We supply arc-welding robots to builders of welding cells, who fit them into their own lines. We need a six-axis MIG/MAG welding robot arm on a pedestal, complete with torch, wire feeder and spool holder.

1. Volume: 400 a year.
2. Payload 6 kg at the tool flange, torch included. Reach at least 1,250 mm from the vertical turning axis to the wrist centre.
3. Speeds: 210°/s on the three main axes, 420°/s on forearm roll and wrist bend, 600°/s at the flange.
4. Travel at least ±150° at the base, ±115° at the wrist bend and ±180° at the flange. Mechanical stops on the main axes to ISO 10218-1.
5. Repeatability ±0.1 mm with full payload.
6. The torch is fixed: its collision sensor is located by a 47 mm bore and four M4 screws on a 64 mm circle, and its cable is 36 mm thick. It welds at 300 A, 60% duty. The cable must not catch on fixtures close to the seam.
7. The robot carries its own feeder and ISO 544 S300 spools with 15 kg of wire. Welding voltage must not reach the robot's structure.
8. Floor anchors are M20 on a 440 mm square. The foot stays within 750 x 600 mm, with the shoulder axis 850 to 1,100 mm above the floor.
9. Complete mass without wire: 300 kg at most.
10. It works among spatter and dust, IP54.
11. The controller gives 200 V three-phase servo power, 2.5 kW on average, and 24 V. The arm must hold its pose when power fails.
12. Axis positions survive a power cut. Whatever keeps them must be replaceable on site with hand tools.

The maker assembles, mills, turns, welds, paints and works sheet metal. Its suppliers forge, cast, mould, extrude, cut gears, heat-treat and sell standard drive parts.

# The design

**Reach and the load it creates**

The links are 160 mm forward to the shoulder, 580 up the lower arm, 200 across the elbow and 640 along the forearm. Stretched out they give 160 + 580 + √(200² + 640²) = 1,411 mm to the wrist centre. The flange lies 228 further.

The worst static case is the arm held out level. With estimated masses, the shoulder sees lower arm 26 kg at 0.25 m, elbow and feeder 26 at 0.62, forearm 14 at 1.0, wrist 6.5 at 1.39 and payload 6 at 1.48. That is 54.5 kg m x 9.81 = 535 N m. Each kilogram at the wrist centre costs 12 N m, so the housings from the elbow outward are cast in aluminium.

**A torch cable down the middle**

A cable hung beside the forearm is easy to change, but it swings into the fixtures. I run it through the forearm's roll axis and out through the flange. The 36 mm cable sets the bores: 44.3 in the guide tube, 44 in the flange, 42 in the torch adaptor.

Between the two axes the wrist hangs on one cheek. A fork would need a second bearing in line, and would close the side where the cable bows out when the wrist bends.

Roll and flange together could twist a 900 mm cable by (170 + 205)/0.9 = 417° a metre. The torch is therefore ordered with a rotary joint at its cable end.

**Motors near the wrist, not behind the elbow**

Motors behind the elbow would drive J5 and J6 through concentric shafts. Those would narrow the bore that the cable needs and couple the two axes. Instead J5's motor lies in the forearm and J6's in a box under the wrist.

A J5 motor on its own axis would block the leads to J6. A 9 mm toothed belt, on pulleys 302.5 mm apart, drives a hollow 80:1 strain wave unit instead.

The price is four leads through J4. They lie in the 8.8 mm ring between the 48.3 mm guide tube and the 66 mm sleeve. J4 twists them by 170° over 0.54 m, 315° a metre; J5 twists J6's pair by about 240. Cable rated for 360 is specified.

**Spool on the turret, feeder on the elbow**

A full spool at the elbow would add 15 x 0.58 x 9.81 = 85 N m at the shoulder, more than the reducer has left. It goes on the turret, which only turns. The feeder stands behind the elbow in line with J4, so the torch cable stays short and straight.

Feeder, torch, wire and spool are live. A 3 mm acetal plate and shoulder bushes isolate the feeder. An insulating bush isolates the torch, a plastic fitting the conduit and an acetal hub the spool.

**Torque, axis by axis**

Rated torque is motor torque x ratio x about 0.8, except on J5. The reducers' catalogue ratings are still to be confirmed.

- J1: 4.77 x 115 gives 439 N m for a rated 430. Stretched inertia is about 74 kg m², so the 1,200 N m peak reaches full speed in about 0.23 s. The motor stands beside the axis and drives a hollow reducer, which leaves a 50 mm bore for the harness.
- J2: 6.37 x 119 gives 606; the reducer is rated 567 against the 535 needed.
- J3: 2.39 x 126 gives 241, rated 235, against about 173.
- J4: 0.64 x 81 gives 42, rated 38. With the wrist bent square and the payload centred on the flange's face it needs (6 x 0.228 + 6.5 x 0.14) x 9.81 = 22 N m.
- J5: (0.64 x 24/22 x 0.97 − 0.25) x 80 x 0.9 = 31, rated 28, against the same 22. The payload's centre may therefore lie up to 95 mm beyond the flange. At 420°/s its motor turns at 6,110 rpm of 6,500 allowed.
- J6: 0.32 x 47.6 gives 12. That holds the whole payload 200 mm off the axis.

Cycloidal reducers with their own main bearings carry J1 to J3. Crossed roller bearings carry the other three, because one ring takes tilting load and leaves the middle open.

**Play that reaches the wire**

J4's spur pair is its last stage. Its 0.18 mm of backlash at 78 mm radius would move the wire tip, 606 mm away with the wrist bent, by 1.4 mm. So its pinion is split, and four springs push the halves against opposite flanks: 114 N x 4 x 35 mm x 104/64 = 26 N m at the joint, above those 22. A payload centred over 60 mm beyond the flange still opens the mesh. J6 has the same arrangement, good for 4.6 N m, or the payload 78 mm off the axis. Unless the full payload's centre stays within both, stronger springs are needed.

J1's spur pair sits ahead of a 32.5:1 reducer. Its 0.12 mm shrinks to 0.07 mm at the wrist centre, and I leave it unsprung.

**Stops that give way**

At about 171° each way a 24 mm pin under the turret meets a lug on the base. The stretched arm at full speed carries ½ x 74 x 3.67² = 500 J. The S355 pin, which yields at 345 MPa in this thickness, bends at 345 x 24³/6 = 795 N m, and bending by 28° takes 390 J before hardening. Whether hardening covers the other 110 J and the drive's push must be worked out; if not, the pin must be thicker. It is a slip fit on a draw screw, because it must be replaced after such a blow. J2 and J3 meet polyurethane buffers. J4 to J6 are limited by the controller.

One fixed lug would leave J1 only its full 342°, and ISO 10218-1 asks for stops that can be set narrower. So the holes that hold the base on the mill are M16, in bosses 20 mm deep, and serve as seats. The head of a cap screw in one of them meets the pin at 50, 80 or 110° each way, and clockwise also at 150°. The yielding pin pushes with 795/0.045 = 17,700 N; an M16 screw of class 8.8 shears at about 157 x 480 = 75,000 N. Its bending, 17,700 x 0.01 = 177 N m, is still to be worked out. Two such screws, 25 long, are to be packed with the robot, but aren't on its parts list yet. To fit them, the stop pin is taken out and the turret turned until the hatch in its roof stands over the seat. A long key then swaps the seat's plug for the screw. The pin goes back with J1 at zero, and the controller's limits are set inside the new stops.

**Castings, sheet and pedestal at 400 a year**

The links are hollow, with cable rooms and bosses inside. Die casting can't core those undercuts, and welded boxes would need many fitted pieces. Sand casting makes them, and the seats, joints and holes are then machined. The base is grey iron. Turret and lower arm are ductile iron, since they carry the stop pin and buffers.

Flat and folded covers and brackets are laser-cut sheet, which needs no press tool. The deep covers over motors and belt are sand cast in aluminium. Gears are 42CrMo4 with hardened teeth.

The pedestal is a 200 x 8 box column, 500 high, welded between a 15 mm floor plate and a 12 mm top plate with four gussets. A hard shoulder start puts about 2 kN m on its foot: the 1,020 N m peak, plus about 1 kN of inertia at 0.96 m. Over a section modulus of about 370,000 mm³ that is 5 MPa, so the column is sized for stiffness. The top plate is faced and drilled after welding, because welding pulls it out of flat.

**Harness**

Sockets are at the back of the base. The harness lies in a free loop under the deck and rises through J1, where the leads of the first two motors leave it. The rest loops past J2 and J3 on the side away from their motors: power and signals to a plug block on the elbow, welding cable and gas hose on to the feeder. Rubber trims line the lower arm's mouths, where the trunk flexes.

**Assembly and service**

The turret gets its reducer from below, then is lowered on the base and screwed from below. Elbow, wrist and forearm are bench units. The guide tube goes in after the wrist's leads, from behind, so that their plugs can pass the open bore. Gauge pins in reamed holes set the zero of J1 to J5, and a gauge on a flat sets J6. One lithium cell backs all six encoders, under a lid with four screws.

**Check against the brief**

1. 400 a year: suits sand castings and laser-cut sheet; not costed.
2. Payload: to be tested. On estimated masses, and with its centre 95 mm beyond the flange, J2 has only 5% spare: its load must be summed again from the modelled pieces, and the arm lightened if it passes 567 N m. Reach: met, 1,411 mm against 1,250.
3. Speeds: J5's motor has the speed, 6,110 of 6,500 rpm; its reducer's limit and the others' motor speeds, up to 5,690 rpm on J4, to be confirmed and tested.
4. Travel: met, ±170°, ±130° and ±205° against ±150°, ±115° and ±180°; how the torch cable takes the full wrist bend is to be tested. Stops fitted on J1 to J3, and J1's can be set narrower in steps, as ISO 10218-1 asks. The energy that pin, lug, stop screws and buffers take is to be worked out, then tested.
5. Repeatability: to be tested, once the springs of J4 and J6 are settled.
6. Torch: fits, on a 47 mm spigot and four M4 on 64 mm. The contact is rated 300 A and the torch 350 A; the torch's duty and the feeder's current rating are to be confirmed. The cable is covered in the forearm's neck and through the flange, but lies open beside the forearm's cheek and the wrist arm; clearance to fixtures to be tested.
7. Feeder and S300 spool: both fit, the spool's 50.5 mm bore on a 50 mm hub. The spool holder's strength is to be tested, and the insulation on each robot.
8. Anchors met, 22 mm holes on 440 mm; foot 645 x 500 mm of 750 x 600, met; shoulder at 977 mm, within 850 to 1,100, met.
9. Mass: not shown yet. The budget was 251 kg, but the pieces add up to about 272 of the 300 allowed, without cables and grease. Add these, then weigh the first robot.
10. IP54: to be tested.
11. 200 V met; average power to be tested. Brakes hold: J2 has 14 x 119 = 1,666 N m against 535, J3 479 against 173, J4 103 and J5 111 against 28, J6 15 against 12.
12. Positions: met; the cell, about 2.4 Ah at 0.3 mA, lasts some 8,000 h without power. Cell: met, changed with a hex key while the controller feeds the encoders.

Weak spots: any of the extra 21 kg that lies in the arm eats J2's margin. The torch cable has 8 mm to spare with the wrist straight, and the wire conduit about 10 mm at its worst bend, so both orders need a tolerance on length. A J5 belt change means unplugging J6's leads.

design.py (build123d, millimetres) builds the pieces and their assembly, and ends with product, the parts list, where each made piece names the folder of its shop programs. Its other words: bodies: what moves as one, the first standing still; joins: how the copies of a body hold; joints: a tree, each at 0 in the pose drawn; holds_by: the pair that keeps a setting, or hand, or load; couples: gears, screws, belts and cables; cables: drawn only; order: each copy with the way it comes from, and how far; show: about six seconds of the product at work; stands: false if it is held, hung or bolted down; mounted: what a wall, door or bench holds; yearly: how many are made in a year; spec: the ratings, loads, sizes and flows of such a product; drives: what moves each axis; tools: tool points with their payload. Part 1 of 6:

FILE: design.py
"""Six-axis hollow-wrist welding robot on its pedestal, with torch, wire feeder and reel holder."""
from collections import namedtuple
from functools import cache
from math import acos, asin, atan2, cos, degrees, dist, hypot, pi, radians, sin, tan

from build123d import *


def polar(radius, angle, centre=(0, 0)):
    return centre[0] + radius * cos(radians(angle)), centre[1] + radius * sin(radians(angle))


def circle_of(count, diameter, start=0, centre=(0, 0)):
    return [polar(diameter / 2, start + k * 360 / count, centre) for k in range(count)]


def grid(us, vs):
    return [(u, v) for u in us for v in vs]


def rectangle(u0, u1, v0, v1, radius=0):
    return [(u0, v0, radius), (u1, v0, radius), (u1, v1, radius), (u0, v1, radius)]


def octagon(u0, u1, v0, v1, cut, radius=0):
    return [(u, v, radius) for u, v in ((u0 + cut, v0), (u1 - cut, v0), (u1, v0 + cut), (u1, v1 - cut), (u1 - cut, v1), (u0 + cut, v1), (u0, v1 - cut), (u0, v0 + cut))]


Round = namedtuple("Round", "u v r")  # in an outline: it runs round this circle; r is negative where it turns clockwise
Gear = namedtuple("Gear", "module teeth backlash")
Servo = namedtuple("Servo", "size length flange pilot circle screw shaft collar reach end_screw plugs")
Cycloid = namedtuple("Cycloid", "flange_d flange body_d spigot nose carrier_d face bore case_holes case_screw carrier_holes carrier_screw dowel dowel_at")
Spring = namedtuple("Spring", "wire outer coils free fitted")
Split = namedtuple("Split", "gear fixed loose pilot hub holes screw washer spring springs radius cutter pin setting")
Sheet = namedtuple("Sheet", "thickness outline holes windows bends", defaults=((), (), ()))
Bend = namedtuple("Bend", "start end angle radius wider", defaults=(1,))  # what lies left of the line from start to end, and up to so much wider, is folded up
O = (0, 0)

# ---------------------------------------------------------------- skeleton and pose
SHOULDER = (-160, 450)  # J2 in the turret: x, z
LOWER_ARM_LENGTH, ELBOW_OFFSET, FOREARM_LENGTH, WRIST_LENGTH = 580, 200, 640, 228
J2_POSE, J5_POSE = 41.5, 66.5
PLAY, WIDE_PLAY, PRESS, NIP, LEAD_IN = 0.04, 0.08, 0.02, 0.2, 0.5  # pilots to 100 mm and over, pressed pins, the gap that lets screws clamp a ring, chamfers
SLIP, SQUEEZE, BUNG_SQUEEZE = 0.03, 0.3, 1.1  # the play of a dowel in the piece that comes off it; what a grommet and a thick cable seal are larger than their seats, a side
DOWEL_LENGTH = {3: 10, 6: 16, 8: 20, 12: 24}  # half of it stands out
ZERO_PIN = 5  # each axis but J6 is mastered by gauge pins in reamed holes of its two links

# ---------------------------------------------------------------- ISO metric screws
PITCH = {3: 0.5, 4: 0.7, 5: 0.8, 6: 1, 8: 1.25, 10: 1.5, 12: 1.75, 16: 2}
TAP_DRILL = {3: 2.5, 4: 3.3, 5: 4.2, 6: 5, 8: 6.8, 10: 8.5, 12: 10.2, 16: 14}
CLEAR = {3: 3.4, 4: 4.5, 5: 5.5, 6: 6.6, 8: 9, 10: 11, 12: 13.5, 16: 18}
CAP_HEAD = {3: (5.5, 2.5), 4: (7, 3), 5: (8.5, 4), 6: (10, 5), 8: (13, 6), 10: (16, 8), 12: (18, 10), 16: (24, 14)}  # head, key
BUTTON_HEAD = {3: (5.7, 1.65, 2), 4: (7.6, 2.2, 2.5), 5: (9.5, 2.75, 3), 10: (17.5, 5.5, 6)}  # head, height, key
KEY = {8: (3, 1.4), 14: (5, 2.3), 19: (6, 2.8), 22: (6, 2.8)}  # DIN 6885: width, depth in the hub
DRILL_POINT, DRAFT, SPOT_FACE = 140, 1, 1.5
EDGE_BREAK = 0.4  # chamfer or round on the cut edges of pieces too large to tumble
PLUG_D, PLUG_PITCH, PLUG_H, PLUG_IN, PLUG_TAPER = 10, 1, 8, 6, 1 / 16  # the gear rooms' taper plugs, DIN 906 M10 x 1, go tight at this depth

# ---------------------------------------------------------------- pedestal
FLOOR_T, COLUMN, COLUMN_WALL, COLUMN_R, COLUMN_H, TOP_T, GUSSET_T = 15, 200, 8, 12, 500, 12, 12
PEDESTAL_H = FLOOR_T + COLUMN_H + TOP_T
ANCHORS, FEET = grid((-220, 220), (-220, 220)), grid((-150, 150), (-150, 150))
FLOOR_PLATE = Sheet(FLOOR_T, octagon(-250, 395, -250, 250, 15), [(*p, 22) for p in ANCHORS] + [(0, 0, 20)])  # the middle hole drains and vents the column
FLOOR_FIXTURE = grid((-75, 75), (-75, 75))  # inside the column: they hold the plate on the mill
TOP_PLATE = Sheet(TOP_T, octagon(-190, 190, -190, 190, 20))
FOOT_DOWEL, DIAMOND_SHANK, FOOT_DOWELS = 12, 8, [(-112, 150), (112, -150)]  # a round and a diamond pin place the base
GUSSET = Sheet(GUSSET_T, [(15, 0), (100, 0), (100, 30), (20, 400), (0, 400), (0, 15)])

J1_MOTOR = Servo(100, 183, 10, 95, 115, 8, 19, 32.5, 50, 6, (140, 170))
J2_MOTOR = Servo(130, 163, 12, 110, 145, 8, 22, 7, 55, 6, (105,))
J3_MOTOR = Servo(80, 114, 14, 70, 90, 5, 19, 6, 35, 5, (45, 100))
J4_MOTOR = Servo(60, 131, 7, 50, 70, 4, 14, 4, 30, 0, (60, 110))
J5_MOTOR = Servo(80, 76, 8, 70, 90, 5, 11, 5, 20, 0, (22, 48))
J6_MOTOR = Servo(40, 100, 5, 30, 46, 4, 8, 4, 20, 0, (45, 85))
ENCODER_CAP = 52  # the round end of the J2 motor
J1_REDUCER = Cycloid(222, 20, 182, 9, 50, 150, 59, 84, circle_of(8, 206, 22.5), 8, circle_of(8, 118, 22.5), 10, 8, (59, 0))
J2_REDUCER = Cycloid(159, 22, 130, 19, 38, 112, 46, 26, circle_of(16, 145), 6, circle_of(8, 84), 10, 8, polar(42, 22.5))
J3_REDUCER = Cycloid(133, 20, 110, 18, 32, 94, 41, 22, circle_of(16, 122), 5, circle_of(8, 70), 8, 6, polar(35, 22.5))
CORD, CORD_Z = 2, -5  # the O-ring on each reducer's spigot
J1_RATIO, J2_RATIO, J3_RATIO, J4_RATIO, J5_RATIO, J6_RATIO = 32.5, 119, 126, 50, 80, 25
BACKLASH = 0.06  # each gear's teeth are thinned by this, and those of the J4 pinion, whose centres are set by two castings, twice as much
J1_PINION, J1_WHEEL, J1_PINION_WIDTH = Gear(2, 22, BACKLASH), Gear(2, 78, BACKLASH), 18  # the spur stages of J1, J4 and J6
J4_PINION, J4_WHEEL = Gear(1.5, 64, 2 * BACKLASH), Gear(1.5, 104, BACKLASH)
J6_PINION, J6_WHEEL = Gear(1.25, 42, BACKLASH), Gear(1.25, 80, BACKLASH)
# The pinions of J4 and J6 are split. Springs in pockets of both halves, wound up by one tooth, turn the loose half against the wheel's other flanks, so that the mesh
# has no play up to 26 N m on J4 and 4.6 N m on J6. A pin in an oversize hole keeps them wound. While they slide into mesh, a 3 mm setting pin through two reamed holes
# holds their teeth in line; it is then drawn, on J4 through the grease plug's hole and on J6 before the cover goes on. The tips are chamfered where they enter
J4_SPLIT = Split(J4_PINION, 9, 7, 30, 56, circle_of(6, 44), 5, (76, 2), Spring(1.5, 7.5, 7, 20.4, 17), 4, 35, 5, 12, (32, 235))
J6_SPLIT = Split(J6_PINION, 7, 5, 10, 24, circle_of(6, 18), 3, (38, 1.5), Spring(1, 5, 8, 15.5, 13), 3, 16.5, 3, 8, (15.5, 180))
SPLIT_PIN, END_PLAY = 3, 0.1


def centres(a, b):
    return a.module * (a.teeth + b.teeth) / 2


def tip_radius(gear):
    return gear.module * (gear.teeth / 2 + 1)


def in_mesh(wheel, pinion, direction):
    """The turn of a pinion, standing in that direction from its wheel, that puts a tooth in a gap."""
    return (direction * (1 + wheel.teeth / pinion.teeth) + 180 + 180 / pinion.teeth) % (360 / pinion.teeth)


def motor_holes(motor, centre=O):
    return circle_of(4, motor.circle, 45, centre)


def turned_about(points, angle):
    return [polar(hypot(*p), degrees(atan2(p[1], p[0])) + angle) for p in points]


def moved(points, by):
    return [(u + by[0], v + by[1], *radius) for u, v, *radius in points]


# ---------------------------------------------------------------- base: z = 0 on the pedestal
BLEND = 4  # the castings' smaller blends in inside corners are left off
BASE_R, BASE_H, BASE_ROOM_R, DECK = 150, 163, 142, (92, 112)  # wall and deck
FOOT_H, FOOT_SEAT, FOOT_SEAT_D, LIP_H = 28, 22, 32, 17
FOOT = [(45, 120), (45, 163, 4), (138, 184, 10), (162, 184, 6), (184, 162, 6), (184, 131, 6), (125, 72)]
SIDE_RIB = [(45, 135), (45, 163, 4), (133, 182.9), (135, 171), (70, 155, 6), (70, 125)]
SIDE_RIB_SLOPE = [(30, 0), (145, 0), (145, FOOT_H), (106, 44, 40), (76, 135, 4), (30, 135)]
FRONT_RIB = [(143, 0), (220, 0), (220, FOOT_H), (160, 108, 4), (143, 108)]  # radius, height
FRONT_RIB_ANGLE = 35.5
SIDE_PAD_Y, SIDE_PAD_HOLES = 178, grid((-54, 54), (14, 36))
BOX_END, BOX_HALF, BOX_Z = 277, 115, (8, 137)
BOX_SCREWS = grid((-100, 0, 100), (21, 132))
BOX_CORNERS, BOX_CORNERS_Z = [(170, -107), (170, 107), Round(121, 101, 6), Round(0, 0, -BASE_R - 1), Round(121, -101, 6)], (80, 129)  # the box is cored up to the drum's wall
PLATE_T, SOCKET_HALF, SOCKET_Z = 4, 21.5, 77
SOCKETS = {"power": (-58, 103), "signal": (12, 83), "welding": (82, 83)}  # y and span of the screws: bulkhead housings Han 16B and 10B, upright on the back of the box
SOCKET_SCREWS = [p for y, span in SOCKETS.values() for p in moved(grid((-16, 16), (-span / 2, span / 2)), (y, SOCKET_Z))]
BATTERY_BOX, BATTERY_TOP, BATTERY_SEAT = (191, 268, -106, 106), 183, 145
LID_SCREWS = grid((199, 260), (-98, 98))
BOARD_AT, BOARD_SIZE, BOARD_T, BOARD_HOLES = (230, 50), (48, 70), 1.6, grid((-19, 19), (-30, 30))  # board and cell under the lid
BATTERY_PLUGS, ENCODER_PLUG = [(-7, -24), (5, -24)], (-9, 20)  # on the board: pin 1
BATTERY_AT, BATTERY_HOLES, CELL_D, CELL_LENGTH, CELL_Z = (230, -52), grid((0,), (-33, 33)), 14.5, 50.5, 11  # size AA, IEC 60086
# J1 stop: 171.4 degrees each way a sleeved pin under the turret meets a lug on the deck; at full speed and reach it bends by 28 degrees and takes 500 J. It is a slip fit,
# drawn up by a screw from above that also drives it out. With J1 at zero it is seen through the slot of a cover in the far wall, and drops into a well behind it
J1_STOP_AT, J1_STOP_D, J1_STOP_SEAT, J1_STOP_HEAD, J1_STOP_TIP, J1_STOP_Z, J1_LUG = (0, 126), 24, 38, 16, (14, 20), (116, 129), (94, 18, 127)  # tip: pin, sleeve; lug: inner radius, width, top
WELL_HALF, WELL_BACK, WELL_FLOOR, WELL_WALL, WELL_PAD_Y, WELL_SCREWS = 24, 103, 72, 7, 154, grid((-31, 31), (82, 150))
WELL_COVER = Sheet(2, rectangle(-37, 37, 66, 161, 4), [(*p, CLEAR[4]) for p in WELL_SCREWS], [rectangle(-4, 4, 116, 154, 3), rectangle(-12, 12, WELL_FLOOR - 1, WELL_FLOOR + 4, 2)])  # the lower slot drains the deck
J1_SLEEVE_D, J1_SLEEVE_BORE, J1_SLEEVE_Z, J1_SEAL = 55, 50, (99, 228), (55, 72, 8)
J1_SLEEVE_FLANGE, J1_SLEEVE_SCREWS = (78, 5), circle_of(4, 67, 45)
J1_SEAT_R = 128
BASE_FIXTURE = [polar(J1_SEAT_R, a) for a in (0, 30, 70, 150, 180, 210, 290, 330)]  # they hold the casting on the mill, and are plugged after; the head of an M16 cap screw in one of them stops J1 sooner
DRAIN_D, J1_GREASE_AT, J1_OUTLET_Z = 8, (0, 60), 97  # the old grease of J1 leaves through the back of the well
J1_ZERO_ANGLE = 30
J1_ZERO_AT = polar(172, J1_ZERO_ANGLE)
# the harness: each line's diameter and its x, y in the J1 sleeve; the first four go on as the trunk
HARNESS = {"power": (16, -8.3, 2), "welding": (17, 8.5, 2), "signal": (9, -0.5, 12.2), "gas": (6, 7, 13.7),
           "J1 power": (11, -6, -11.6), "J1 encoder": (5, 14.5, -8.8), "J2 power": (11, 5.3, -12), "J2 encoder": (5, -15.3, -8)}
TRUNK = {name: (d, u, v - 2) for name, (d, u, v) in list(HARNESS.items())[:4]}
BUFFER_D, BUFFER_H = 27, 24
CLIP_T, BASE_CLIP_D, TRUNK_CLIP_D, LEAD_CLIP_D, BASE_CLIP_AT, BASE_CLIP_Z, EARTH_AT = 2, 40, 34, 24, (40, -71), 58, (204, 1)  # harness clips and earth point
CONNECTOR_PLATE = Sheet(PLATE_T, [(-108, 12, 4), (113, 12, 4), (113, 142, 4), (-108, 142, 4), (-108, 123, 2), (-84, 123, 1.5), (-84, 119, 1.5), (-120, 119, 3), (-120, 95, 3), (-84, 95, 1.5), (-84, 91, 1.5), (-108, 91, 2)],
                        [(*p, CLEAR[5]) for p in BOX_SCREWS] + [(-111, 107, 8)],
                        [moved(rectangle(-17.75, 17.75, 8.5 - span / 2, span / 2 - 8.5, 3), (y, SOCKET_Z)) for y, span in SOCKETS.values()], [Bend((-92, 95), (-92, 119), 90, PLATE_T)])
BATTERY_LID = Sheet(2, rectangle(*BATTERY_BOX, 3), [(*p, CLEAR[4]) for p in LID_SCREWS])

# ---------------------------------------------------------------- turret: same origin as the base
TURRET_Z, RIM_R, RIM_TOP, DRUM_R, DRUM_TOP = 167, 185, 197, 160, 259
J1_FACE = TURRET_Z - J1_REDUCER.face
J1_MOTOR_ANGLE, J1_MOTOR_Z, J1_HUB_Z, J1_GEAR_Z, J1_CEILING = -30, 236, 180, (186, 202), (206, 220)  # J1 drive
J1_MOTOR_AT = polar(centres(J1_PINION, J1_WHEEL), J1_MOTOR_ANGLE)
J1_WHEEL_PILOT, J1_WHEEL_HOLES, J1_CASE_HOLES = 62, circle_of(6, 74), circle_of(8, 206, J1_MOTOR_ANGLE + 22.5)
PLINTH, PLINTH_Z = (-30, 168, -118, 40), 262
COVER_SCREWS, TURRET_RIBS = grid((-22, 160), (-110, 32)), (30, 90, 140, 180, 220, 270)
TURRET_FIXTURE = [polar(172, a) for a in (38, 58, 80, 229, 250, 295)]  # holes in the rim that hold the casting on the mill
J1_HATCH_AT, J1_HATCH = polar(J1_SEAT_R, 50), (28, 8)  # the stop screws of J1 go in through this hole in the roof: diameter, depth
BODY_FOOT = [(-153, 90, 4), (-153, -8, 8), (-48, -120, 8), (-36, -120), (-36, 90)]
BODY_TOP, BODY_H = [(-205, 90, 4), (-205, -21, 8), (-107, -120, 8), (-36, -120), (-36, 90)], 345
BARREL_R, BARREL_Y, MOTOR_BOSS, J2_MOTOR_Y, J2_SEAT_Y = 86, (32, 110), 66, -15, 72
STOP_BLOCK = (-136, -24, 80, 194, 241, 295)
POST_Y, POST_SCREWS = -144, [(-12, 282), (12, 306)]
CLAMP_SCREWS, TURRET_CLIP_AT = grid((-115, -85), (266,)), (-66, 287)
TURRET_EARTH_AT = (-38, 256)  # a bonding lead runs from here to the lower arm, between bare machined faces
J1_PLUG_AT, J2_PLUG_AT = (45, 58), (12, SHOULDER[1])  # grease goes in at one side of each gear room and out at the other
J2_ZERO_AT = polar(85, 300)  # from J2, with the arm upright
REAR_STOP = [(-75, 290), (-26, 290), (-26, 325, 3), (-75, 327, 3)]  # square to its buffer
LEAD_BRACKET_Y, LEAD_BRACKET_SCREWS, LEAD_CLIP_AT = -48, grid((-8, 8), (-72,)), (-13, 305)  # it holds the leads of both motors where the twist of J1 ends
J1_COVER_TOP, COVER_WALL, ROOF = 440, 4, ((-39, 340), (22, 440))  # the ends of the sloping front: x, z
ROOF_ANGLE = degrees(atan2(ROOF[1][1] - ROOF[0][1], ROOF[1][0] - ROOF[0][0]))
TRUNK_WINDOW, TRUNK_EXIT = (4, 46, 328), ((24, 38, 304), (0.3, 1, 0.7))  # open below, so that the cover lifts off over the trunk; where the trunk passes and how it heads
J2_WINDOW, J2_WINDOW_AT, J2_LEADS = (36, 30), (-11, -24, 386), {"J2 power": 5, "J2 encoder": -7}  # wide enough for the plugs of the J2 motor
HARNESS_BRACKET = Sheet(3, [(-130, 255, 4), (-56, 255, 4), (-56, 316, 5), (-124, 316), (-163, 328, 2), (-170, 320, 2), (-149, 297, 2), (-130, 282)],
                        [(*p, CLEAR[6]) for p in CLAMP_SCREWS + [TURRET_CLIP_AT]] + [(-140, 304, 6), (-156, 317, 4)])

# ---------------------------------------------------------------- lower arm: origin on J2, z toward J3
ARM_Y, ARM_BOSS_Y, ARM_WALL = (123, 190), (113, 91), 6
ELBOW_AT = (0, LOWER_ARM_LENGTH)
ARM_SIDE = [Round(0, 0, 92), (92, 135), (88, 430, 200), (98, 480, 10), (98, 518, 10), Round(*ELBOW_AT, 76), (-50, 480, 60), (-35, 420, 150), (-38, 230, 400), (-46, 165, 200), (-66, 85)]
ARM_EDGE = [(ARM_Y[0], -100), (152, -100), (154, 22, 20), (ARM_Y[1], 80, 6), (ARM_Y[1], 478, 6), (131, 548, 30), (128, 665), (ARM_Y[0], 665)]  # y, z
ARM_ROOM = [(-48, 40), (84, 40), (84, 135), (81, 430), (84, 505), (40, 548), (-38, 548), (-42, 480), (-29, 420), (-32, 230), (-40, 165), (-54, 100)]
CROSS_POCKETS = [[(-8, 404), (66, 418), (16, 452)], [(-22, 420), (4, 459), (-36, 486)], [(76, 428), (62, 492), (24, 462)], [(13, 468), (46, 497), (-30, 497)]]
ARM_BUFFERS = [("-X", -68, 144), ("-X", -47, 455), ("+X", 95, 120), ("+X", 100, 498)]  # face, its x, z
BUFFER_Y = 138
J2_BOLT_Y, J3_BOLT_Y = 136, 111  # seats of the carriers' screws
HUB_RECESSES = [(O, 110, J2_BOLT_Y), (ELBOW_AT, 92, J3_BOLT_Y)]  # place, diameter, seat: their walls stay as cast
ARM_FIXTURE = [polar(74, a) for a in (180, 215, 270, 325, 0)], [polar(62, a, ELBOW_AT) for a in (0, 35, 90, 145, 180)]  # they hold the casting on the mill
ARM_CLIP_AT, ARM_CLIP_Y, ARM_EARTH_AT = (53, 285), 140, (-2, 355)
ARM_LIPS, LIP_X, LIP_T = (88, 468), (-28, 72), 7  # the mouths of the cable way end square, and wear a rubber edge where the trunk flexes
ARM_PAD_X, ARM_PAD_HOLE, ARM_MARK_HOLES = -78, (102, 572), grid((-2, 17), (100,))
J3_ZERO_AT = polar(71, 62)  # from J3, with the elbow square to the arm
ARM_COVER_SCREWS = grid((-23, 76), (185, 285, 385))
ARM_COVER = Sheet(2, rectangle(-30, 83, 176, 394, 6), [(*p, CLEAR[4]) for p in ARM_COVER_SCREWS])  # on the far side

# ---------------------------------------------------------------- elbow: origin on J3, the forearm points to -x
ELBOW_R, ELBOW_Y, J3_SEAT_Y, J3_PLATE_T, J3_PLATE_PILOT = 75, (-22, 88), 54, 8, 104
J3_MOTOR_Y = ELBOW_Y[0] - J3_PLATE_T
J3_PLATE_SCREWS, J3_PLUG_AT = circle_of(4, 124), (16, 0)
ELBOW_WEBS, WEB_RECESS = (-20, 41), [(-108, 12, 6), (-60, -36, 4), (-50, 32, 4), (-107, 28, 8)]
# The buffers meet their pads 2 and 4 degrees past the range of J3. In the fold the buffer is pressed to half its height before the forearm, however it is rolled, can touch the lower arm
J3_RANGE, FOLD_POST = (-80, 150), [(0, 0), (13.5, 0, 1.5), (15, 46), (0, 46)]  # the post under the cable box stands in line with its buffer
BACK_PAD = [(-94, 108), (-64, 149, 3), (-94, 166)]
J4_AT, J4_MOTOR_ANGLE = (0, ELBOW_OFFSET), 215
J4_MOTOR_AT = polar(centres(J4_PINION, J4_WHEEL), J4_MOTOR_ANGLE, J4_AT)
CASE_X, CASE_R, LOBE_R, CASE_BORE, DOME_AT = (-159, -90), 103, 62, 166, (-80, 137)
RING_SCREWS = [polar(91, a) for a in (30, 85, 130, 172, 280, 335)]
GEARHEAD_PILOT, GEARHEAD_T, GEARHEAD_HOLES = 102, 10, circle_of(4, 113)
J4_PLUG_AT, J4_OUTLET_AT, CASE_POCKETS = polar(J4_SPLIT.setting[0], 130, J4_MOTOR_AT), polar(66, 60, J4_AT), [rectangle(-7, 40, 75, 120, 5), rectangle(54, 83, 75, 94, 5)]
CABLE_BOX, CABLE_BOX_SCREWS = (60, 180, 95, 305), grid((-151, -98), (103, 297))
CABLE_BOX_LID = Sheet(2, rectangle(*CASE_X, *CABLE_BOX[2:], 5), [(*p, CLEAR[4]) for p in CABLE_BOX_SCREWS])
ELBOW_BLOCK_AT, ELBOW_BLOCK, ELBOW_BLOCK_HOLES, ELBOW_CLIP_AT = (143, 241), (50, 90), [(-30, 48), (30, 48), (0, -50)], (146, 176)  # the block closes the window in the back of the cable box
PLUG_LENGTH = 26
ELBOW_PLUGS = {"power": (17, 5, 28), "signal": (-21, -33, 24), "wrist power": (26, 26, 17), "wrist signal": (11, 35, 15), "J3 power": (-7, -9, 17), "J3 encoder": (-24, -9, 15), "J4 power": (-24, 10, 15), "J4 encoder": (-7, 10, 15),
               "feeder": (-24, 29, 15), "valve": (-7, 29, 15)}  # on the block: u, v, diameter
TAIL_X, TAIL_SCREWS = 85, grid((-22, 48), (78,))
FEEDER_FOOT_Z, FEEDER_SCREWS, INSULATION = 150, grid((112, 165), (22,)), 3  # the feeder is live, and stands on a plate and in bushes of this thickness
FEEDER_SEAT_Z, FEEDER_BUSH_D = FEEDER_FOOT_Z - INSULATION, 10
FEEDER_PLATE = Sheet(INSULATION, rectangle(92, 184, -24, 42, 4), [(*p, CLEAR[6]) for p in FEEDER_SCREWS])
VALVE_SCREWS, VALVE_Y = grid((108, 126), (72,)), -66
BRACKET_T, BRACKET_R = 6, 8
SETBACK = BRACKET_R + BRACKET_T - pi / 4 * (BRACKET_R + 0.43 * BRACKET_T)  # from a flange's outer face to its bend line
FEEDER_BRACKET = Sheet(BRACKET_T, [(60, 62, 4), (60, 231, 4), (-28, 231, 4), (-28, 108), (-104, 108, 4), (-104, 62, 4)],
                       [(*p, CLEAR[8]) for p in TAIL_SCREWS] + [(-38, 72, 6)], [],
                       [Bend((-28, FEEDER_SEAT_Z - SETBACK), (60, FEEDER_SEAT_Z - SETBACK), 90, BRACKET_R), Bend((VALVE_Y + SETBACK, 62), (VALVE_Y + SETBACK, 108), 90, BRACKET_R)])

# ---------------------------------------------------------------- forearm: origin on J4 over J3
RING_X, RING_R, RING_PAD_Y, J4_RING_HOLE = -187, 97, 104, 104
J4_BEARING, J4_BEARING_X = (90, 130, 16), -154  # crossed roller RB 9016
J4_GEAR_X, J4_SHAFT_END, J4_BORE, J4_SLEEVE_BORE, J4_SLEEVE_X = (-146, -130), -139, 70, 66, (-170, -80)  # hollow shaft, wheel and sleeve
J4_REAR_SEAL = (J4_BORE, 85, 8)
# The torch cable runs in a guide tube, and the four leads of J5 and J6 in the ring between that tube and the sleeve; both turn with the forearm.
# The tube goes in last, from behind, so that the leads' plugs pass the open bore, and the dog point of a set screw holds it by a hole
TUBE_D, TUBE_WALL, TUBE_X, TUBE_SEAT_D, TUBE_HUB_X, TUBE_SCREW_X = 48.3, 2, (-247, -36), 47.5, -225, -233  # 1 1/2 inch pipe
DOG_D, DOG_LENGTH, DOG_IN = 4, 1.5, 1.4  # ISO 4028 M6 x 8, short dog; how far it enters the tube
J4_WHEEL_HOLES, RETAINER_SCREWS, J4_RING_FACE = circle_of(8, 80), circle_of(12, 146), J4_BEARING_X - NIP
RETAINER = Sheet(4, [Round(0, 0, 79)], [(0, 0, 118)] + [(*p, CLEAR[4]) for p in RETAINER_SCREWS])
ROOT_X, ROOT_PILOT, ROOT_SEAT_X, NECK_X = -201, 80, -211, -239
FRONT_SCREWS, REAR_SCREWS = circle_of(12, 140, 120)[:5], circle_of(12, 140, 120)[5:]
ROOT_DOWEL, ROOT_DOWEL_AT, J4_ZERO_X = 6, polar(70, 15), (-230, -178)
PASSAGE_AT, PASSAGE_TURN, PASSAGE_SLOPE, PASSAGE_SIZE = (-217, 28.5), 30, 40, (36, 20)  # the leads leave the ring for the belt room through a slot with a split bung
WRIST_LEADS = {"J6 power": (6, -10.5), "J5 power": (6, -3.5), "J6 encoder": (5, 3.5), "J5 encoder": (5, 10.5)}  # diameter, place in the row
WRIST_AT, TIP_R, CHEEK_Y = (-FOREARM_LENGTH, 0), 48, (94, 135)
FOREARM_SIDE = [(-230, -66), (-230, 68), (-320, 84, 150), (-378, 91, 150), (-483, 76, 400), Round(*WRIST_AT, TIP_R), (-560, -40, 200), (-445, -20, 70), (-378, -58, 30), (-340, -102, 8), (-285, -96, 60)]
FOREARM_PLAN = [(-700, CHEEK_Y[0]), (-575, CHEEK_Y[0], 300), (-483, 82, 200), (-378, 50, 60), (-258, -70), (-220, -70), (-220, CHEEK_Y[1]), (-700, CHEEK_Y[1])]
FOREARM_ROWS = [(-236, 63, 25, 70, -71, 73, 30), (-280, 65, 34, 140, -100, 88, 22), (-325, 67, 42, 150, -112, 98, 10), (-705, 67, 42, 150, -108, 98, 10)]  # x, neck radius, shoulder y, outer y, z0, z1, corner
FOREARM_ROOM = [(-292, -78, 12), (-292, 71, 12), (-378, 83, 140), (-483, 68, 390), Round(*WRIST_AT, 41), (-560, -32, 200), (-445, -12, 78), (-374, -50, 36), (-346, -80, 8)]
J5_FLOOR_Y = 56  # milled behind the J5 motor
KEEL_POCKET, KEEL_POCKET_Y = rectangle(-338, -288, -79, -57, 8), 24  # cores out the corner under the scoop, from the belt room
FOREARM_FLOOR = [(-700, 106), (-592, 106), (-575, 102), (-483, 89), (-384, 59), (-384, J5_FLOOR_Y), (-285, J5_FLOOR_Y), (-285, 140), (-700, 140)]
SCOOP_POCKET = [(-250, -80), (-400, 30), (-386, 50), (-338, 50), (-322, 30), (-250, 20)]
FOREARM_RIM = [(-284, -85, 14), (-284, 76, 14), (-378, 90, 150), (-483, 75, 400), Round(*WRIST_AT, TIP_R - 1), (-560, -39, 200), (-445, -19, 71), (-378, -57, 30), (-344, -92, 10)]
FOREARM_CROWN = [(-330, -24, 8), (-330, 44, 8), (-378, 52, 60), (-483, 40, 200), Round(WRIST_AT[0] + 14, 2, 14), (-560, -14, 100), (-445, -4, 60), (-378, -18, 20), (-350, -26, 8)]
FOREARM_COVER_TOP = 170  # the cover's crown on the far side
FOREARM_EAR = (-381, -58)
FOREARM_SCREWS = [(-300, 68), (-300, -76), (-440, 73), FOREARM_EAR, (-575, 51), (-575, -33)]
J5_SEAT_Y, J5_FACE_Y, J5_UNIT = 104, 80, (80, 16, 62, 25, 19)  # hollow strain wave unit 17: flange, its height, output, input shaft, bore
J5_CASE_HOLES, J5_OUTPUT_HOLES, J5_DOWEL, J5_DOWEL_AT, J5_ZERO_Y = circle_of(8, 72, 22.5), circle_of(8, 48, 22.5), 3, (24, 0), (84, 100)
# J5 belt drive, HTD 5M. The motor's 0.64 N m x 24/22 x 0.97, less 0.25 N m that the sealed reducer takes to turn, x 80 x 0.9 give 31 N m; 420 degrees a second are 6,110 rpm
BELT_PITCH, BELT_LENGTH, MOTOR_TEETH, INPUT_TEETH, BELT_ANGLE, BELT_Y = 5, 720, 22, 24, 2.5, (139, 149)
BELT_WIDTH = 9  # the pulleys' flanges stand 1 wider apart
BELT_CENTRES = (BELT_LENGTH - (MOTOR_TEETH + INPUT_TEETH) * BELT_PITCH / 2) / 2
PULLEY_R = {teeth: teeth * BELT_PITCH / (2 * pi) - 0.57 for teeth in (MOTOR_TEETH, INPUT_TEETH)}
J5_MOTOR_AT, J5_MOTOR_Y, J5_PLATE_SPAN, BELT_TAKE_UP = polar(BELT_CENTRES, BELT_ANGLE, WRIST_AT), 133, 52, 2.5
J5_PLATE_SCREWS = moved(grid((0,), (-J5_PLATE_SPAN, J5_PLATE_SPAN)), J5_MOTOR_AT)
J5_PLATE_SIDE = [(10, -59, 4), (12, -43, 4), (40, -40, 6), (40, 40, 6), (12, 43, 4), (10, 59, 4)]
J5_PLATE = Sheet(4, J5_PLATE_SIDE + [(-u, -v, r) for u, v, r in J5_PLATE_SIDE], [(0, 0, J5_MOTOR.pilot + 0.2)],
                 [rectangle(-2.75 - BELT_TAKE_UP, 2.75 + BELT_TAKE_UP, v - 2.75, v + 2.75, 2.7) for v in (-J5_PLATE_SPAN, J5_PLATE_SPAN)])
FOREARM_BLOCK_AT, FOREARM_BLOCK_Y, FOREARM_BLOCK_HOLES = (-464, 28), 92, grid((0,), (-28, 28))
# The J6 leads are threaded from the wrist, plugs first: the power plug through the empty J5 sleeve, then the slim encoder plug beside the power lead
J5_SLEEVE_D, J5_SLEEVE_BORE = 18, 16
J5_SLEEVE_FLANGE = (28, 2)  # it lies in a recess under the reducer's output, and holds the sleeve square in the wave generator's bore
J5_SLEEVE_SEAT_Y = J5_FACE_Y - NIP - J5_SLEEVE_FLANGE[1]
FOREARM_PLUGS = {"power in": (1, 10, 30, 14), "encoder in": (1, 10, 13, 9), "J6 power": (-1, -13, 30, 14), "J6 encoder": (-1, -13, 13, 9)}  # side of the block, z, height, diameter
# the leads of J6 are tied to a ramp that takes them up between the belt's strands, over the pulley and down through a bushed eye
GUIDE_Y, GUIDE_T, GUIDE_HALF, GUIDE_ANGLE, GUIDE_R, GUIDE_HOLES = (116, 152), 1.5, 8, 40, 8, grid((100,), (-10, 10))  # undersides of foot and top; lengths are from J5, along the belt
GUIDE_EYE = (18, 27)  # hole, outside
GUIDE_SCREWS = moved(turned_about(GUIDE_HOLES, BELT_ANGLE), WRIST_AT)

# ---------------------------------------------------------------- wrist: origin on J5, the flange at -x
WRIST_R, WRIST_Y, WRIST_BOLT_Y = 45, (27, 47, 92), 72
WRIST_PLAN = [(50, WRIST_Y[2]), (-40, WRIST_Y[2], 20), (-108, 72, 40), (-204, 72), (-204, 30), (-162, 30), (-140, WRIST_Y[1], 6), (-70, WRIST_Y[1]), (-28, WRIST_Y[0], 4), (50, WRIST_Y[0])]
WRIST_SCREWS = [(-14, 37), (-14, -37), (39, 0)], [(-122, 37), (-122, -37)]
J6_FACE_X, J6_BACK_X, J6_PAD_X, J6_HOOD_X, J6_COVER_X = -205, -160, -150, -149, -222
J6_MOTOR_AT, J6_LOBE = (0, -centres(J6_PINION, J6_WHEEL)), Round(0, -86, 34)
J6_RING_R, J6_BORE, J6_GEAR_X = 67, 106, (-198, -186)
# The flange runs in one preloaded crossed roller bearing, RA 6008. Both its rings are clamped by their faces, so that no play comes with a warm seat;
# the retainer's screws are reached through holes in the wheel
J6_BEARING, J6_RECESS_X, J6_SEAL, J6_SEAL_X = (60, 76, 8), -179, (62, 78, 7), -212
J6_JOURNAL_D = J6_BEARING[0] - 0.02  # g5: the thin ring comes preloaded, and takes no interference
J6_BEARING_X = (J6_RECESS_X - NIP, J6_RECESS_X - NIP + J6_BEARING[2])
J6_RETAINER_SCREWS, J6_CLAMP_SCREWS, J6_FLANGE_END = circle_of(6, 83), circle_of(6, 53), J6_BEARING_X[1] + 2
J6_RETAINER = Sheet(3, [Round(0, 0, 46.5)], [(0, 0, 71)] + [(*p, CLEAR[3]) for p in J6_RETAINER_SCREWS])
J6_BARREL, J6_PILOT_LENGTH, J6_SEAT = 38, 12, rectangle(-22, 22, -22, 22, 7)  # the gearhead lies in a milled seat, on a short pilot with an O-ring
J6_COVER_SCREWS, J6_COVER_SEAT_X = [polar(61.5, a) for a in (76, 108, 144, 180, 215)], -191
J6_LOBE_SCREWS = grid((-19,), (-106,)) + grid((19,), (-106,))
J6_PLUG_AT, J6_OUTLET_AT = (0, -95), (-193, 0)
J6_ZERO_Z, J6_ZERO_HOLES = 64, grid((-218,), (-7, 7))  # the flat of the gauge that masters J6 by the flange's dowel
FLANGE_D, FLANGE_BORE, FLANGE_HOLES, FLANGE_PIN = 62, 44, circle_of(8, 56), polar(27, 22.5)  # hollow torch flange, 8 x M4 on 56
J6_HOOD, J6_HOOD_END, J6_HOOD_SCREWS = 58, -18, [(-35, -76), (-35, -96), (35, -98)]
HOOD_DUCT_Y, HOOD_DUCT_HALF = 47, 17  # a duct on the far side passes over the motor's plugs
GROMMET_SLOT, GROMMET_WALL, GROMMET_HOLES, WRIST_GROMMET_X = (18, 9), 6, ((-3, 6), (3.5, 5)), -98  # slots, open to the joints, for the leads of the J6 motor: width, depth to the leads
TORCH_X, SENSOR_SCREWS, SENSOR_PILOT, ADAPTOR_BORE = -242, circle_of(4, 64, 45), 47, 42
CLAMP_X, CLAMP_BORE = (-312, -280), 32  # the sensor grips the live torch through an insulating bush
TORCH_CABLE_D, ROTARY_X = 36, (-260, -235)  # the cable ends on the torch's insulated rotary joint, which passes wire, current, gas and the sensor's pair
NECK_BEND_X, NECK_ANGLE, TIP_LENGTH = -478, 30, 148

# ---------------------------------------------------------------- reel holder: on the turret
POST, POST_WALL, POST_Z = 50, 3, (268, 545)
REEL_AT, REEL_ARM_T, GUARD_T, GUARD_R = (30, 565), 5, 1.5, 165
REEL_Y = POST_Y - POST - REEL_ARM_T
DISH_STEP = 5
DISH = [(CLEAR[10] / 2, 0), (55, 0, 6), (68, DISH_STEP, 6), (GUARD_R, DISH_STEP, 20), (GUARD_R, 42)]  # inside: radius, depth
BAND_Y, BAND_ANGLES, BAND_CORNER = (-231, -330), (32, 285), 4
HUB_D, HUB_BORE, HUB_FLANGE, HUB_Z, CAP_D, CAP_T = 50, 20.25, 106, (2, 9, 113), 80, 14  # for an ISO 544 spool S300: bore 50.5, 103 wide; the flange keeps it off the dish
DRIVE_PIN, DRIVE_PIN_AT = 8, polar(44.5, -30)  # behind the hub
# the hub turns on a spindle and is braked by a lining, with 2.5 N m as set; spring and screw lie under the cap
SPINDLE_D, SPINDLE_FLATS, SPINDLE_END, LINING_D, LINING_Z, BRAKE_Z = 20, 16, 66, 44, (3, 5), 54
BRAKE_SPRING, CAP_THREAD = Spring(3, 27, 4, 42, 26), (36, 2, 14)  # diameter, pitch, length
BRAKE_WASHER = Sheet(2, [Round(0, 0, 15)], [], [octagon(-SPINDLE_FLATS / 2 - 0.15, SPINDLE_FLATS / 2 + 0.15, -SPINDLE_D / 2 - 0.2, SPINDLE_D / 2 + 0.2, 3.5, 1)])
FLAG_ANGLE, FLAG_AT, FLAG_LENGTH, FLAG_HALF, FITTING_AT = 36, (272, 622), 98, 48, 74


# ---------------------------------------------------------------- features
CUT, KEEP = Mode.SUBTRACT, Mode.INTERSECT
WAYS = {"+X": (1, 0, 0), "-X": (-1, 0, 0), "+Y": (0, 1, 0), "-Y": (0, -1, 0), "+Z": (0, 0, 1), "-Z": (0, 0, -1)}
MACHINED = []  # the bores and holes of the piece last built, for its programs


def spot(axis, level, at=O):
    """The point at that level of an axis; at gives the other two coordinates in x, y, z order."""
    return Vector({"X": (level, *at), "Y": (at[0], level, at[1]), "Z": (*at, level)}[axis[-1]])


def on(way, level, at=O, turn=0):
    """A place whose z points that way."""
    return Plane(spot(way, level, at), (0, 1, 0) if way[1] == "X" else (1, 0, 0), WAYS[way]).location * Rot(0, 0, turn)


def square_to(at, way, side):
    """A cross-section of a bundle that heads that way, with its x toward the side."""
    way, side = (Vector(WAYS.get(v, v)).normalized() for v in (way, side))
    return Plane(at, side - way * side.dot(way), way).location


def across(axis, level):
    return {"X": Plane.YZ.offset(level), "Y": Plane.XZ.offset(-level), "Z": Plane.XY.offset(level)}[axis]


def corners(outline):
    """For each corner (u, v), rounded corner (u, v, radius) or Round: where the outline meets it, where it leaves, and the circle."""
    def tangent(a, b):
        heading = atan2(b.v - a.v, b.u - a.u) - asin((b.r - a.r) / dist(a[:2], b[:2]))
        return [(c.u + c.r * sin(heading), c.v - c.r * cos(heading)) for c in (a, b)]

    nodes = [p if isinstance(p, Round) else Round(*p[:2], 0) for p in outline]
    lines, out = [tangent(a, b) for a, b in zip(nodes, nodes[1:] + nodes[:1])], []
    for k, (p, node) in enumerate(zip(outline, nodes)):
        if node.r or len(p) < 3 or not p[2]:
            out.append((lines[k - 1][1], lines[k][0], node))
            continue
        come, go = (degrees(atan2(b[1] - a[1], b[0] - a[0])) for a, b in (lines[k - 1], lines[k]))
        turn = (go - come + 180) % 360 - 180
        leg, r = p[2] * tan(radians(abs(turn)) / 2), p[2] if turn > 0 else -p[2]
        meet = polar(-leg, come, p)
        out.append((meet, polar(leg, go, p), Round(*polar(r, come + 90, meet), r)))
    return out


def shape(outline, plane=Plane.XY):
    """The sketch of an outline."""
    with BuildSketch(mode=Mode.PRIVATE) as sketch:
        if len(outline) == 1:
            with Locations(outline[0][:2]):
                Circle(outline[0].r)
        else:
            stops = corners(outline)
            with BuildLine():
                for (meet, leave, c), following in zip(stops, stops[1:] + stops[:1]):
                    if c.r:
                        a, b = (degrees(atan2(p[1] - c.v, p[0] - c.u)) for p in (meet, leave))
                        sweep = (b - a) % 360 if c.r > 0 else -((a - b) % 360)
                        ThreePointArc(meet, polar(abs(c.r), a + sweep / 2, c), leave)
                    if dist(leave, following[0]) > 1e-6:
                        Line(leave, following[0])
            make_face()
    return plane * sketch.sketch.face()


def prism(axis, outline, start, end, edge=0, draft=0, mode=Mode.ADD):
    """Extrudes an outline along an axis; edge rounds the rim at the end, or at (start, end)."""
    with BuildPart(mode=Mode.PRIVATE) as feature:
        extrude(shape(outline, across(axis, start)), end - start, dir=WAYS["+" + axis], taper=draft)
        for level, radius in zip((start, end), edge if isinstance(edge, tuple) else (0, edge)):
            if radius:
                fillet(feature.edges().filter_by_position(getattr(Axis, axis), level - 0.01, level + 0.01).filter_by(getattr(Axis, axis), reverse=True), radius)
    return add(feature.part, mode=mode)


def block(x0, x1, y0, y1, z0, z1, edge=0, mode=Mode.ADD):
    with BuildPart(mode=Mode.PRIVATE) as feature:
        extrude(shape(rectangle(x0, x1, y0, y1), across("Z", z0)), z1 - z0, dir=(0, 0, 1))
        if edge:
            fillet(feature.edges(), edge)
    return add(feature.part, mode=mode)


def spun(profile):
    """A profile of (radius, height) revolved about z."""
    with BuildPart(mode=Mode.PRIVATE) as feature:
        revolve(shape(profile, Plane.XZ), Axis.Z)
    return feature.part


def pattern(solid, places, mode=Mode.ADD):
    return add([place * solid for place in places], mode=mode)


def turned(axis, profile, points=(O,), mode=Mode.ADD):
    return pattern(spun(profile), [on("+" + axis, 0, p) for p in points], mode)


def drums(axis, points, d, start, end, edge=0, mode=Mode.ADD):
    return turned(axis, [(0, start), (d / 2, start), (d / 2, end, edge), (0, end)], points, mode)


def lofted(axis, *sections, mode=Mode.ADD):
    """A ruled loft through (level, outline) pairs."""
    return loft([shape(outline, across(axis, level)) for level, outline in sections], ruled=True, mode=mode)


def rim_of(faces):
    """The edges round a patch of faces."""
    edges = [edge for face in faces for edge in face.edges()]
    return [edge for edge in edges if edges.count(edge) == 1]


def cove(radius, level, blend):
    """The profile of a blend round the foot of a drum."""
    return [(radius - 2, level - 2), (radius + blend + 0.5, level - 2), (radius + blend + 0.5, level), (radius, level, blend), (radius, level + blend + 0.5), (radius - 2, level + blend + 0.5)]


def bore(way, level, at, d, depth, fit=False, entered=True):
    """A flat-bottomed bore into the face that looks that way; a fit has a lead-in, if it is entered from that side."""
    lead = LEAD_IN if fit and entered else 0
    mouth = [(d / 2, -lead), (d / 2 + lead, 0)] if lead else [(d / 2, 0)]
    pattern(spun([(0, -depth), (d / 2, -depth), *mouth, (0, 0)]), [on(way, level, at)], CUT)
    MACHINED.append(dict(kind="bore", way=way, level=level, at=at, d=d, depth=depth, fit=fit, lead=lead))


def point_of(d):
    return d / 2 / tan(radians(DRILL_POINT / 2))

def holes(way, level, points, d, depth, seat=None, reamed=False):
    """Drilled holes; seat is the diameter and depth of a counterbore. The drill runs 1 deeper than a reamer."""
    mouth = [(d / 2, -seat[1]), (seat[0] / 2, -seat[1]), (seat[0] / 2, 0)] if seat else [(d / 2, 0)]
    drilled, core = (depth + 1, [(d / 2 - 0.1, -depth - 1), (d / 2 - 0.1, -depth)]) if reamed else (depth, [])
    pattern(spun([(0, -drilled - point_of(d)), *core, (d / 2, -depth), *mouth, (0, 0)]), [on(way, level, p) for p in points], CUT)
    MACHINED.append(dict(kind="holes", way=way, level=level, points=points, d=d, depth=depth, drilled=drilled, seat=seat, reamed=reamed))


def tapped(way, level, points, size, depth, fine=None):
    """Tapped holes, drilled two pitches deeper than the thread; fine is a pitch other than the coarse one."""
    pitch, core = (fine, (size - fine) / 2) if fine else (PITCH[size], TAP_DRILL[size] / 2)
    drilled = depth + 2 * pitch
    profile = [(0, -drilled - point_of(2 * core)), (core, -drilled), (core, -depth), (size / 2, -depth), (size / 2, 0), (0, 0)]
    pattern(spun(profile), [on(way, level, p) for p in points], CUT)
    MACHINED.append(dict(kind="tapped", way=way, level=level, points=points, size=size, depth=depth, drilled=drilled, fine=fine))


def plug_hole(way, level, at, depth):
    tapped(way, level, [at], PLUG_D, depth, PLUG_PITCH)


def lead_in(way, level, at, d, size, room=5):
    """A chamfer at the mouth of a bore; room is the free depth under it."""
    pattern(spun([(0, -size), (d / 2, -size), (d / 2 + size, 0), (0, 0)]), [on(way, level, at)], CUT)
    MACHINED.append(dict(kind="lead_in", way=way, level=level, at=at, d=d, size=size, room=room))


def countersunk(way, level, points, d):
    """Breaks the mouths of holes that stay open to the hand."""
    pattern(spun([(0, -EDGE_BREAK - 1), (d / 2 - 1, -EDGE_BREAK - 1), (d / 2 + 2 * EDGE_BREAK, EDGE_BREAK), (0, EDGE_BREAK)]), [on(way, level, p) for p in points], CUT)
    MACHINED.append(dict(kind="countersunk", way=way, level=level, points=points, d=d))


def dowel_holes(way, level, points, d, play=0):
    holes(way, level, points, d + play, DOWEL_LENGTH[d] / 2 + (1 if play else 0), reamed=True)


def slots(way, level, lines, d, depth):
    """Straight cuts of an end mill, each from one point to another."""
    for a, b in lines:
        prism(way[1], [Round(*a, d / 2), Round(*b, d / 2)], level - depth * sum(WAYS[way]), level, mode=CUT)
    MACHINED.append(dict(kind="slots", way=way, level=level, lines=lines, d=d, depth=depth))


def teeth(gear, axis, start, end):
    """Cuts involute teeth of 20 degrees into a blank."""
    pitch = gear.module * gear.teeth / 2
    base, root, tip = pitch * cos(radians(20)), pitch - 1.25 * gear.module, tip_radius(gear) + 0.3
    involute = lambda r: tan(acos(base / r)) - acos(base / r) if r > base else 0
    half = lambda r: degrees((pi * gear.module / 2 - gear.backlash) / (2 * pitch) + involute(pitch) - involute(r))
    step = 360 / gear.teeth
    with BuildLine(mode=Mode.PRIVATE) as tooth:
        Line(polar(tip, -half(tip)), polar(tip, half(tip)))
        ThreePointArc(*(polar(r, half(r)) for r in (tip, pitch, root)))
        Line(polar(root, half(root)), polar(root, step - half(root)))
        ThreePointArc(*(polar(r, step - half(r)) for r in (root, pitch, tip)))
    flanks = Wire([edge.rotate(Axis.Z, k * step) for k in range(gear.teeth) for edge in tooth.edges()])
    rim = Face(Wire.make_circle(tip + 2), [flanks])
    extrude(across(axis, start) * rim, end - start, dir=WAYS["+" + axis], mode=CUT)


def keyway(d, start, end):
    width, depth = KEY[d]
    block(0, d / 2 + depth, -width / 2, width / 2, start, end, mode=CUT)


def k_factor(bend, thickness):
    return 0.38 if bend.radius <= thickness else 0.43 if bend.radius <= 3 * thickness else 0.5


def allowance(bend, thickness):
    return radians(abs(bend.angle)) * (bend.radius + k_factor(bend, thickness) * thickness)


def sheet(part):
    """A blank with its holes and windows, folded along its bends, the outermost first."""
    t = part.thickness
    with BuildPart(mode=Mode.PRIVATE) as blank:
        prism("Z", part.outline, 0, t)
        for u, v, d in part.holes:
            drums("Z", [(u, v)], d, 0, t, mode=CUT)
        for window in part.windows:
            prism("Z", window, 0, t, mode=CUT)
    solid = blank.part
    for bend in part.bends:
        length, zone = dist(bend.start, bend.end), allowance(bend, t)
        line = Plane((*bend.start, 0), Vector(bend.end) - Vector(bend.start), (0, 0, 1)).location * Pos(0, -zone / 2)
        hinge = Axis((0, 0, t + bend.radius if bend.angle > 0 else -bend.radius), (1 if bend.angle > 0 else -1, 0, 0))
        beyond = lambda v: line * Solid.make_box(length + 2 * bend.wider, 500, 400, Plane((-bend.wider, v, -200)))
        flange = (Pos(0, -zone) * line.inverse() * (solid & beyond(zone)).solid()).rotate(hinge, abs(bend.angle))
        knee = Solid.revolve(shape(rectangle(0, length, 0, t), Plane.XZ), abs(bend.angle), hinge)
        solid = solid - beyond(0) + line * knee + line * flange
    return add(solid)


def outline_edges(part):
    """The outer edges on both sides of a flat plate."""
    return [edge for face in part.faces().filter_by(Plane.XY) for edge in face.outer_wire().edges()]


def cut_edges(part, thickness):
    """The edges between the two sides of a sheet and its cut faces."""
    through = lambda edge: abs(edge.length - thickness) < 0.01
    return [edge for edge in rim_of(part.faces().filter_by(lambda face: any(map(through, face.edges())))) if not through(edge)]


def bush(d, outside, start, end):
    return [(d / 2, start), (outside / 2, start), (outside / 2, end), (d / 2, end)]


def broken(profile, *which):
    """The profile with a lead-in chamfer at the corners of these numbers."""
    out = []
    for k, p in enumerate(profile):
        toward = lambda q: (p[0] + (q[0] - p[0]) * LEAD_IN / dist(p, q), p[1] + (q[1] - p[1]) * LEAD_IN / dist(p, q))
        out += [toward(profile[k - 1]), toward(profile[(k + 1) % len(profile)])] if k in which else [p]
    return out


# ---------------------------------------------------------------- pedestal
def make_floor_plate():
    with BuildPart() as part:
        sheet(FLOOR_PLATE)
        chamfer(outline_edges(part), EDGE_BREAK)
        holes("+Z", FLOOR_T, FLOOR_FIXTURE, CLEAR[6], FLOOR_T + 1)
        for *at, d in FLOOR_PLATE.holes:
            lead_in("-Z", 0, at, d, EDGE_BREAK)
            lead_in("+Z", FLOOR_T, at, d, EDGE_BREAK)
    return part.part


def make_column():
    with BuildPart() as part:
        with BuildSketch():
            RectangleRounded(COLUMN, COLUMN, COLUMN_R)
            RectangleRounded(COLUMN - 2 * COLUMN_WALL, COLUMN - 2 * COLUMN_WALL, COLUMN_R - COLUMN_WALL, mode=CUT)
        extrude(amount=COLUMN_H)
    return part.part


def make_gusset():
    with BuildPart() as part:
        sheet(GUSSET)
        chamfer(outline_edges(part), EDGE_BREAK)
    return part.part


def make_top_plate():
    with BuildPart() as part:
        sheet(TOP_PLATE)
        chamfer(outline_edges(part), EDGE_BREAK)
        holes("+Z", TOP_T, FEET, CLEAR[16], TOP_T + 1)
        for at, d in zip(FOOT_DOWELS, (FOOT_DOWEL, DIAMOND_SHANK)):
            holes("+Z", TOP_T, [at], d, TOP_T + 1, reamed=True)
    return part.part
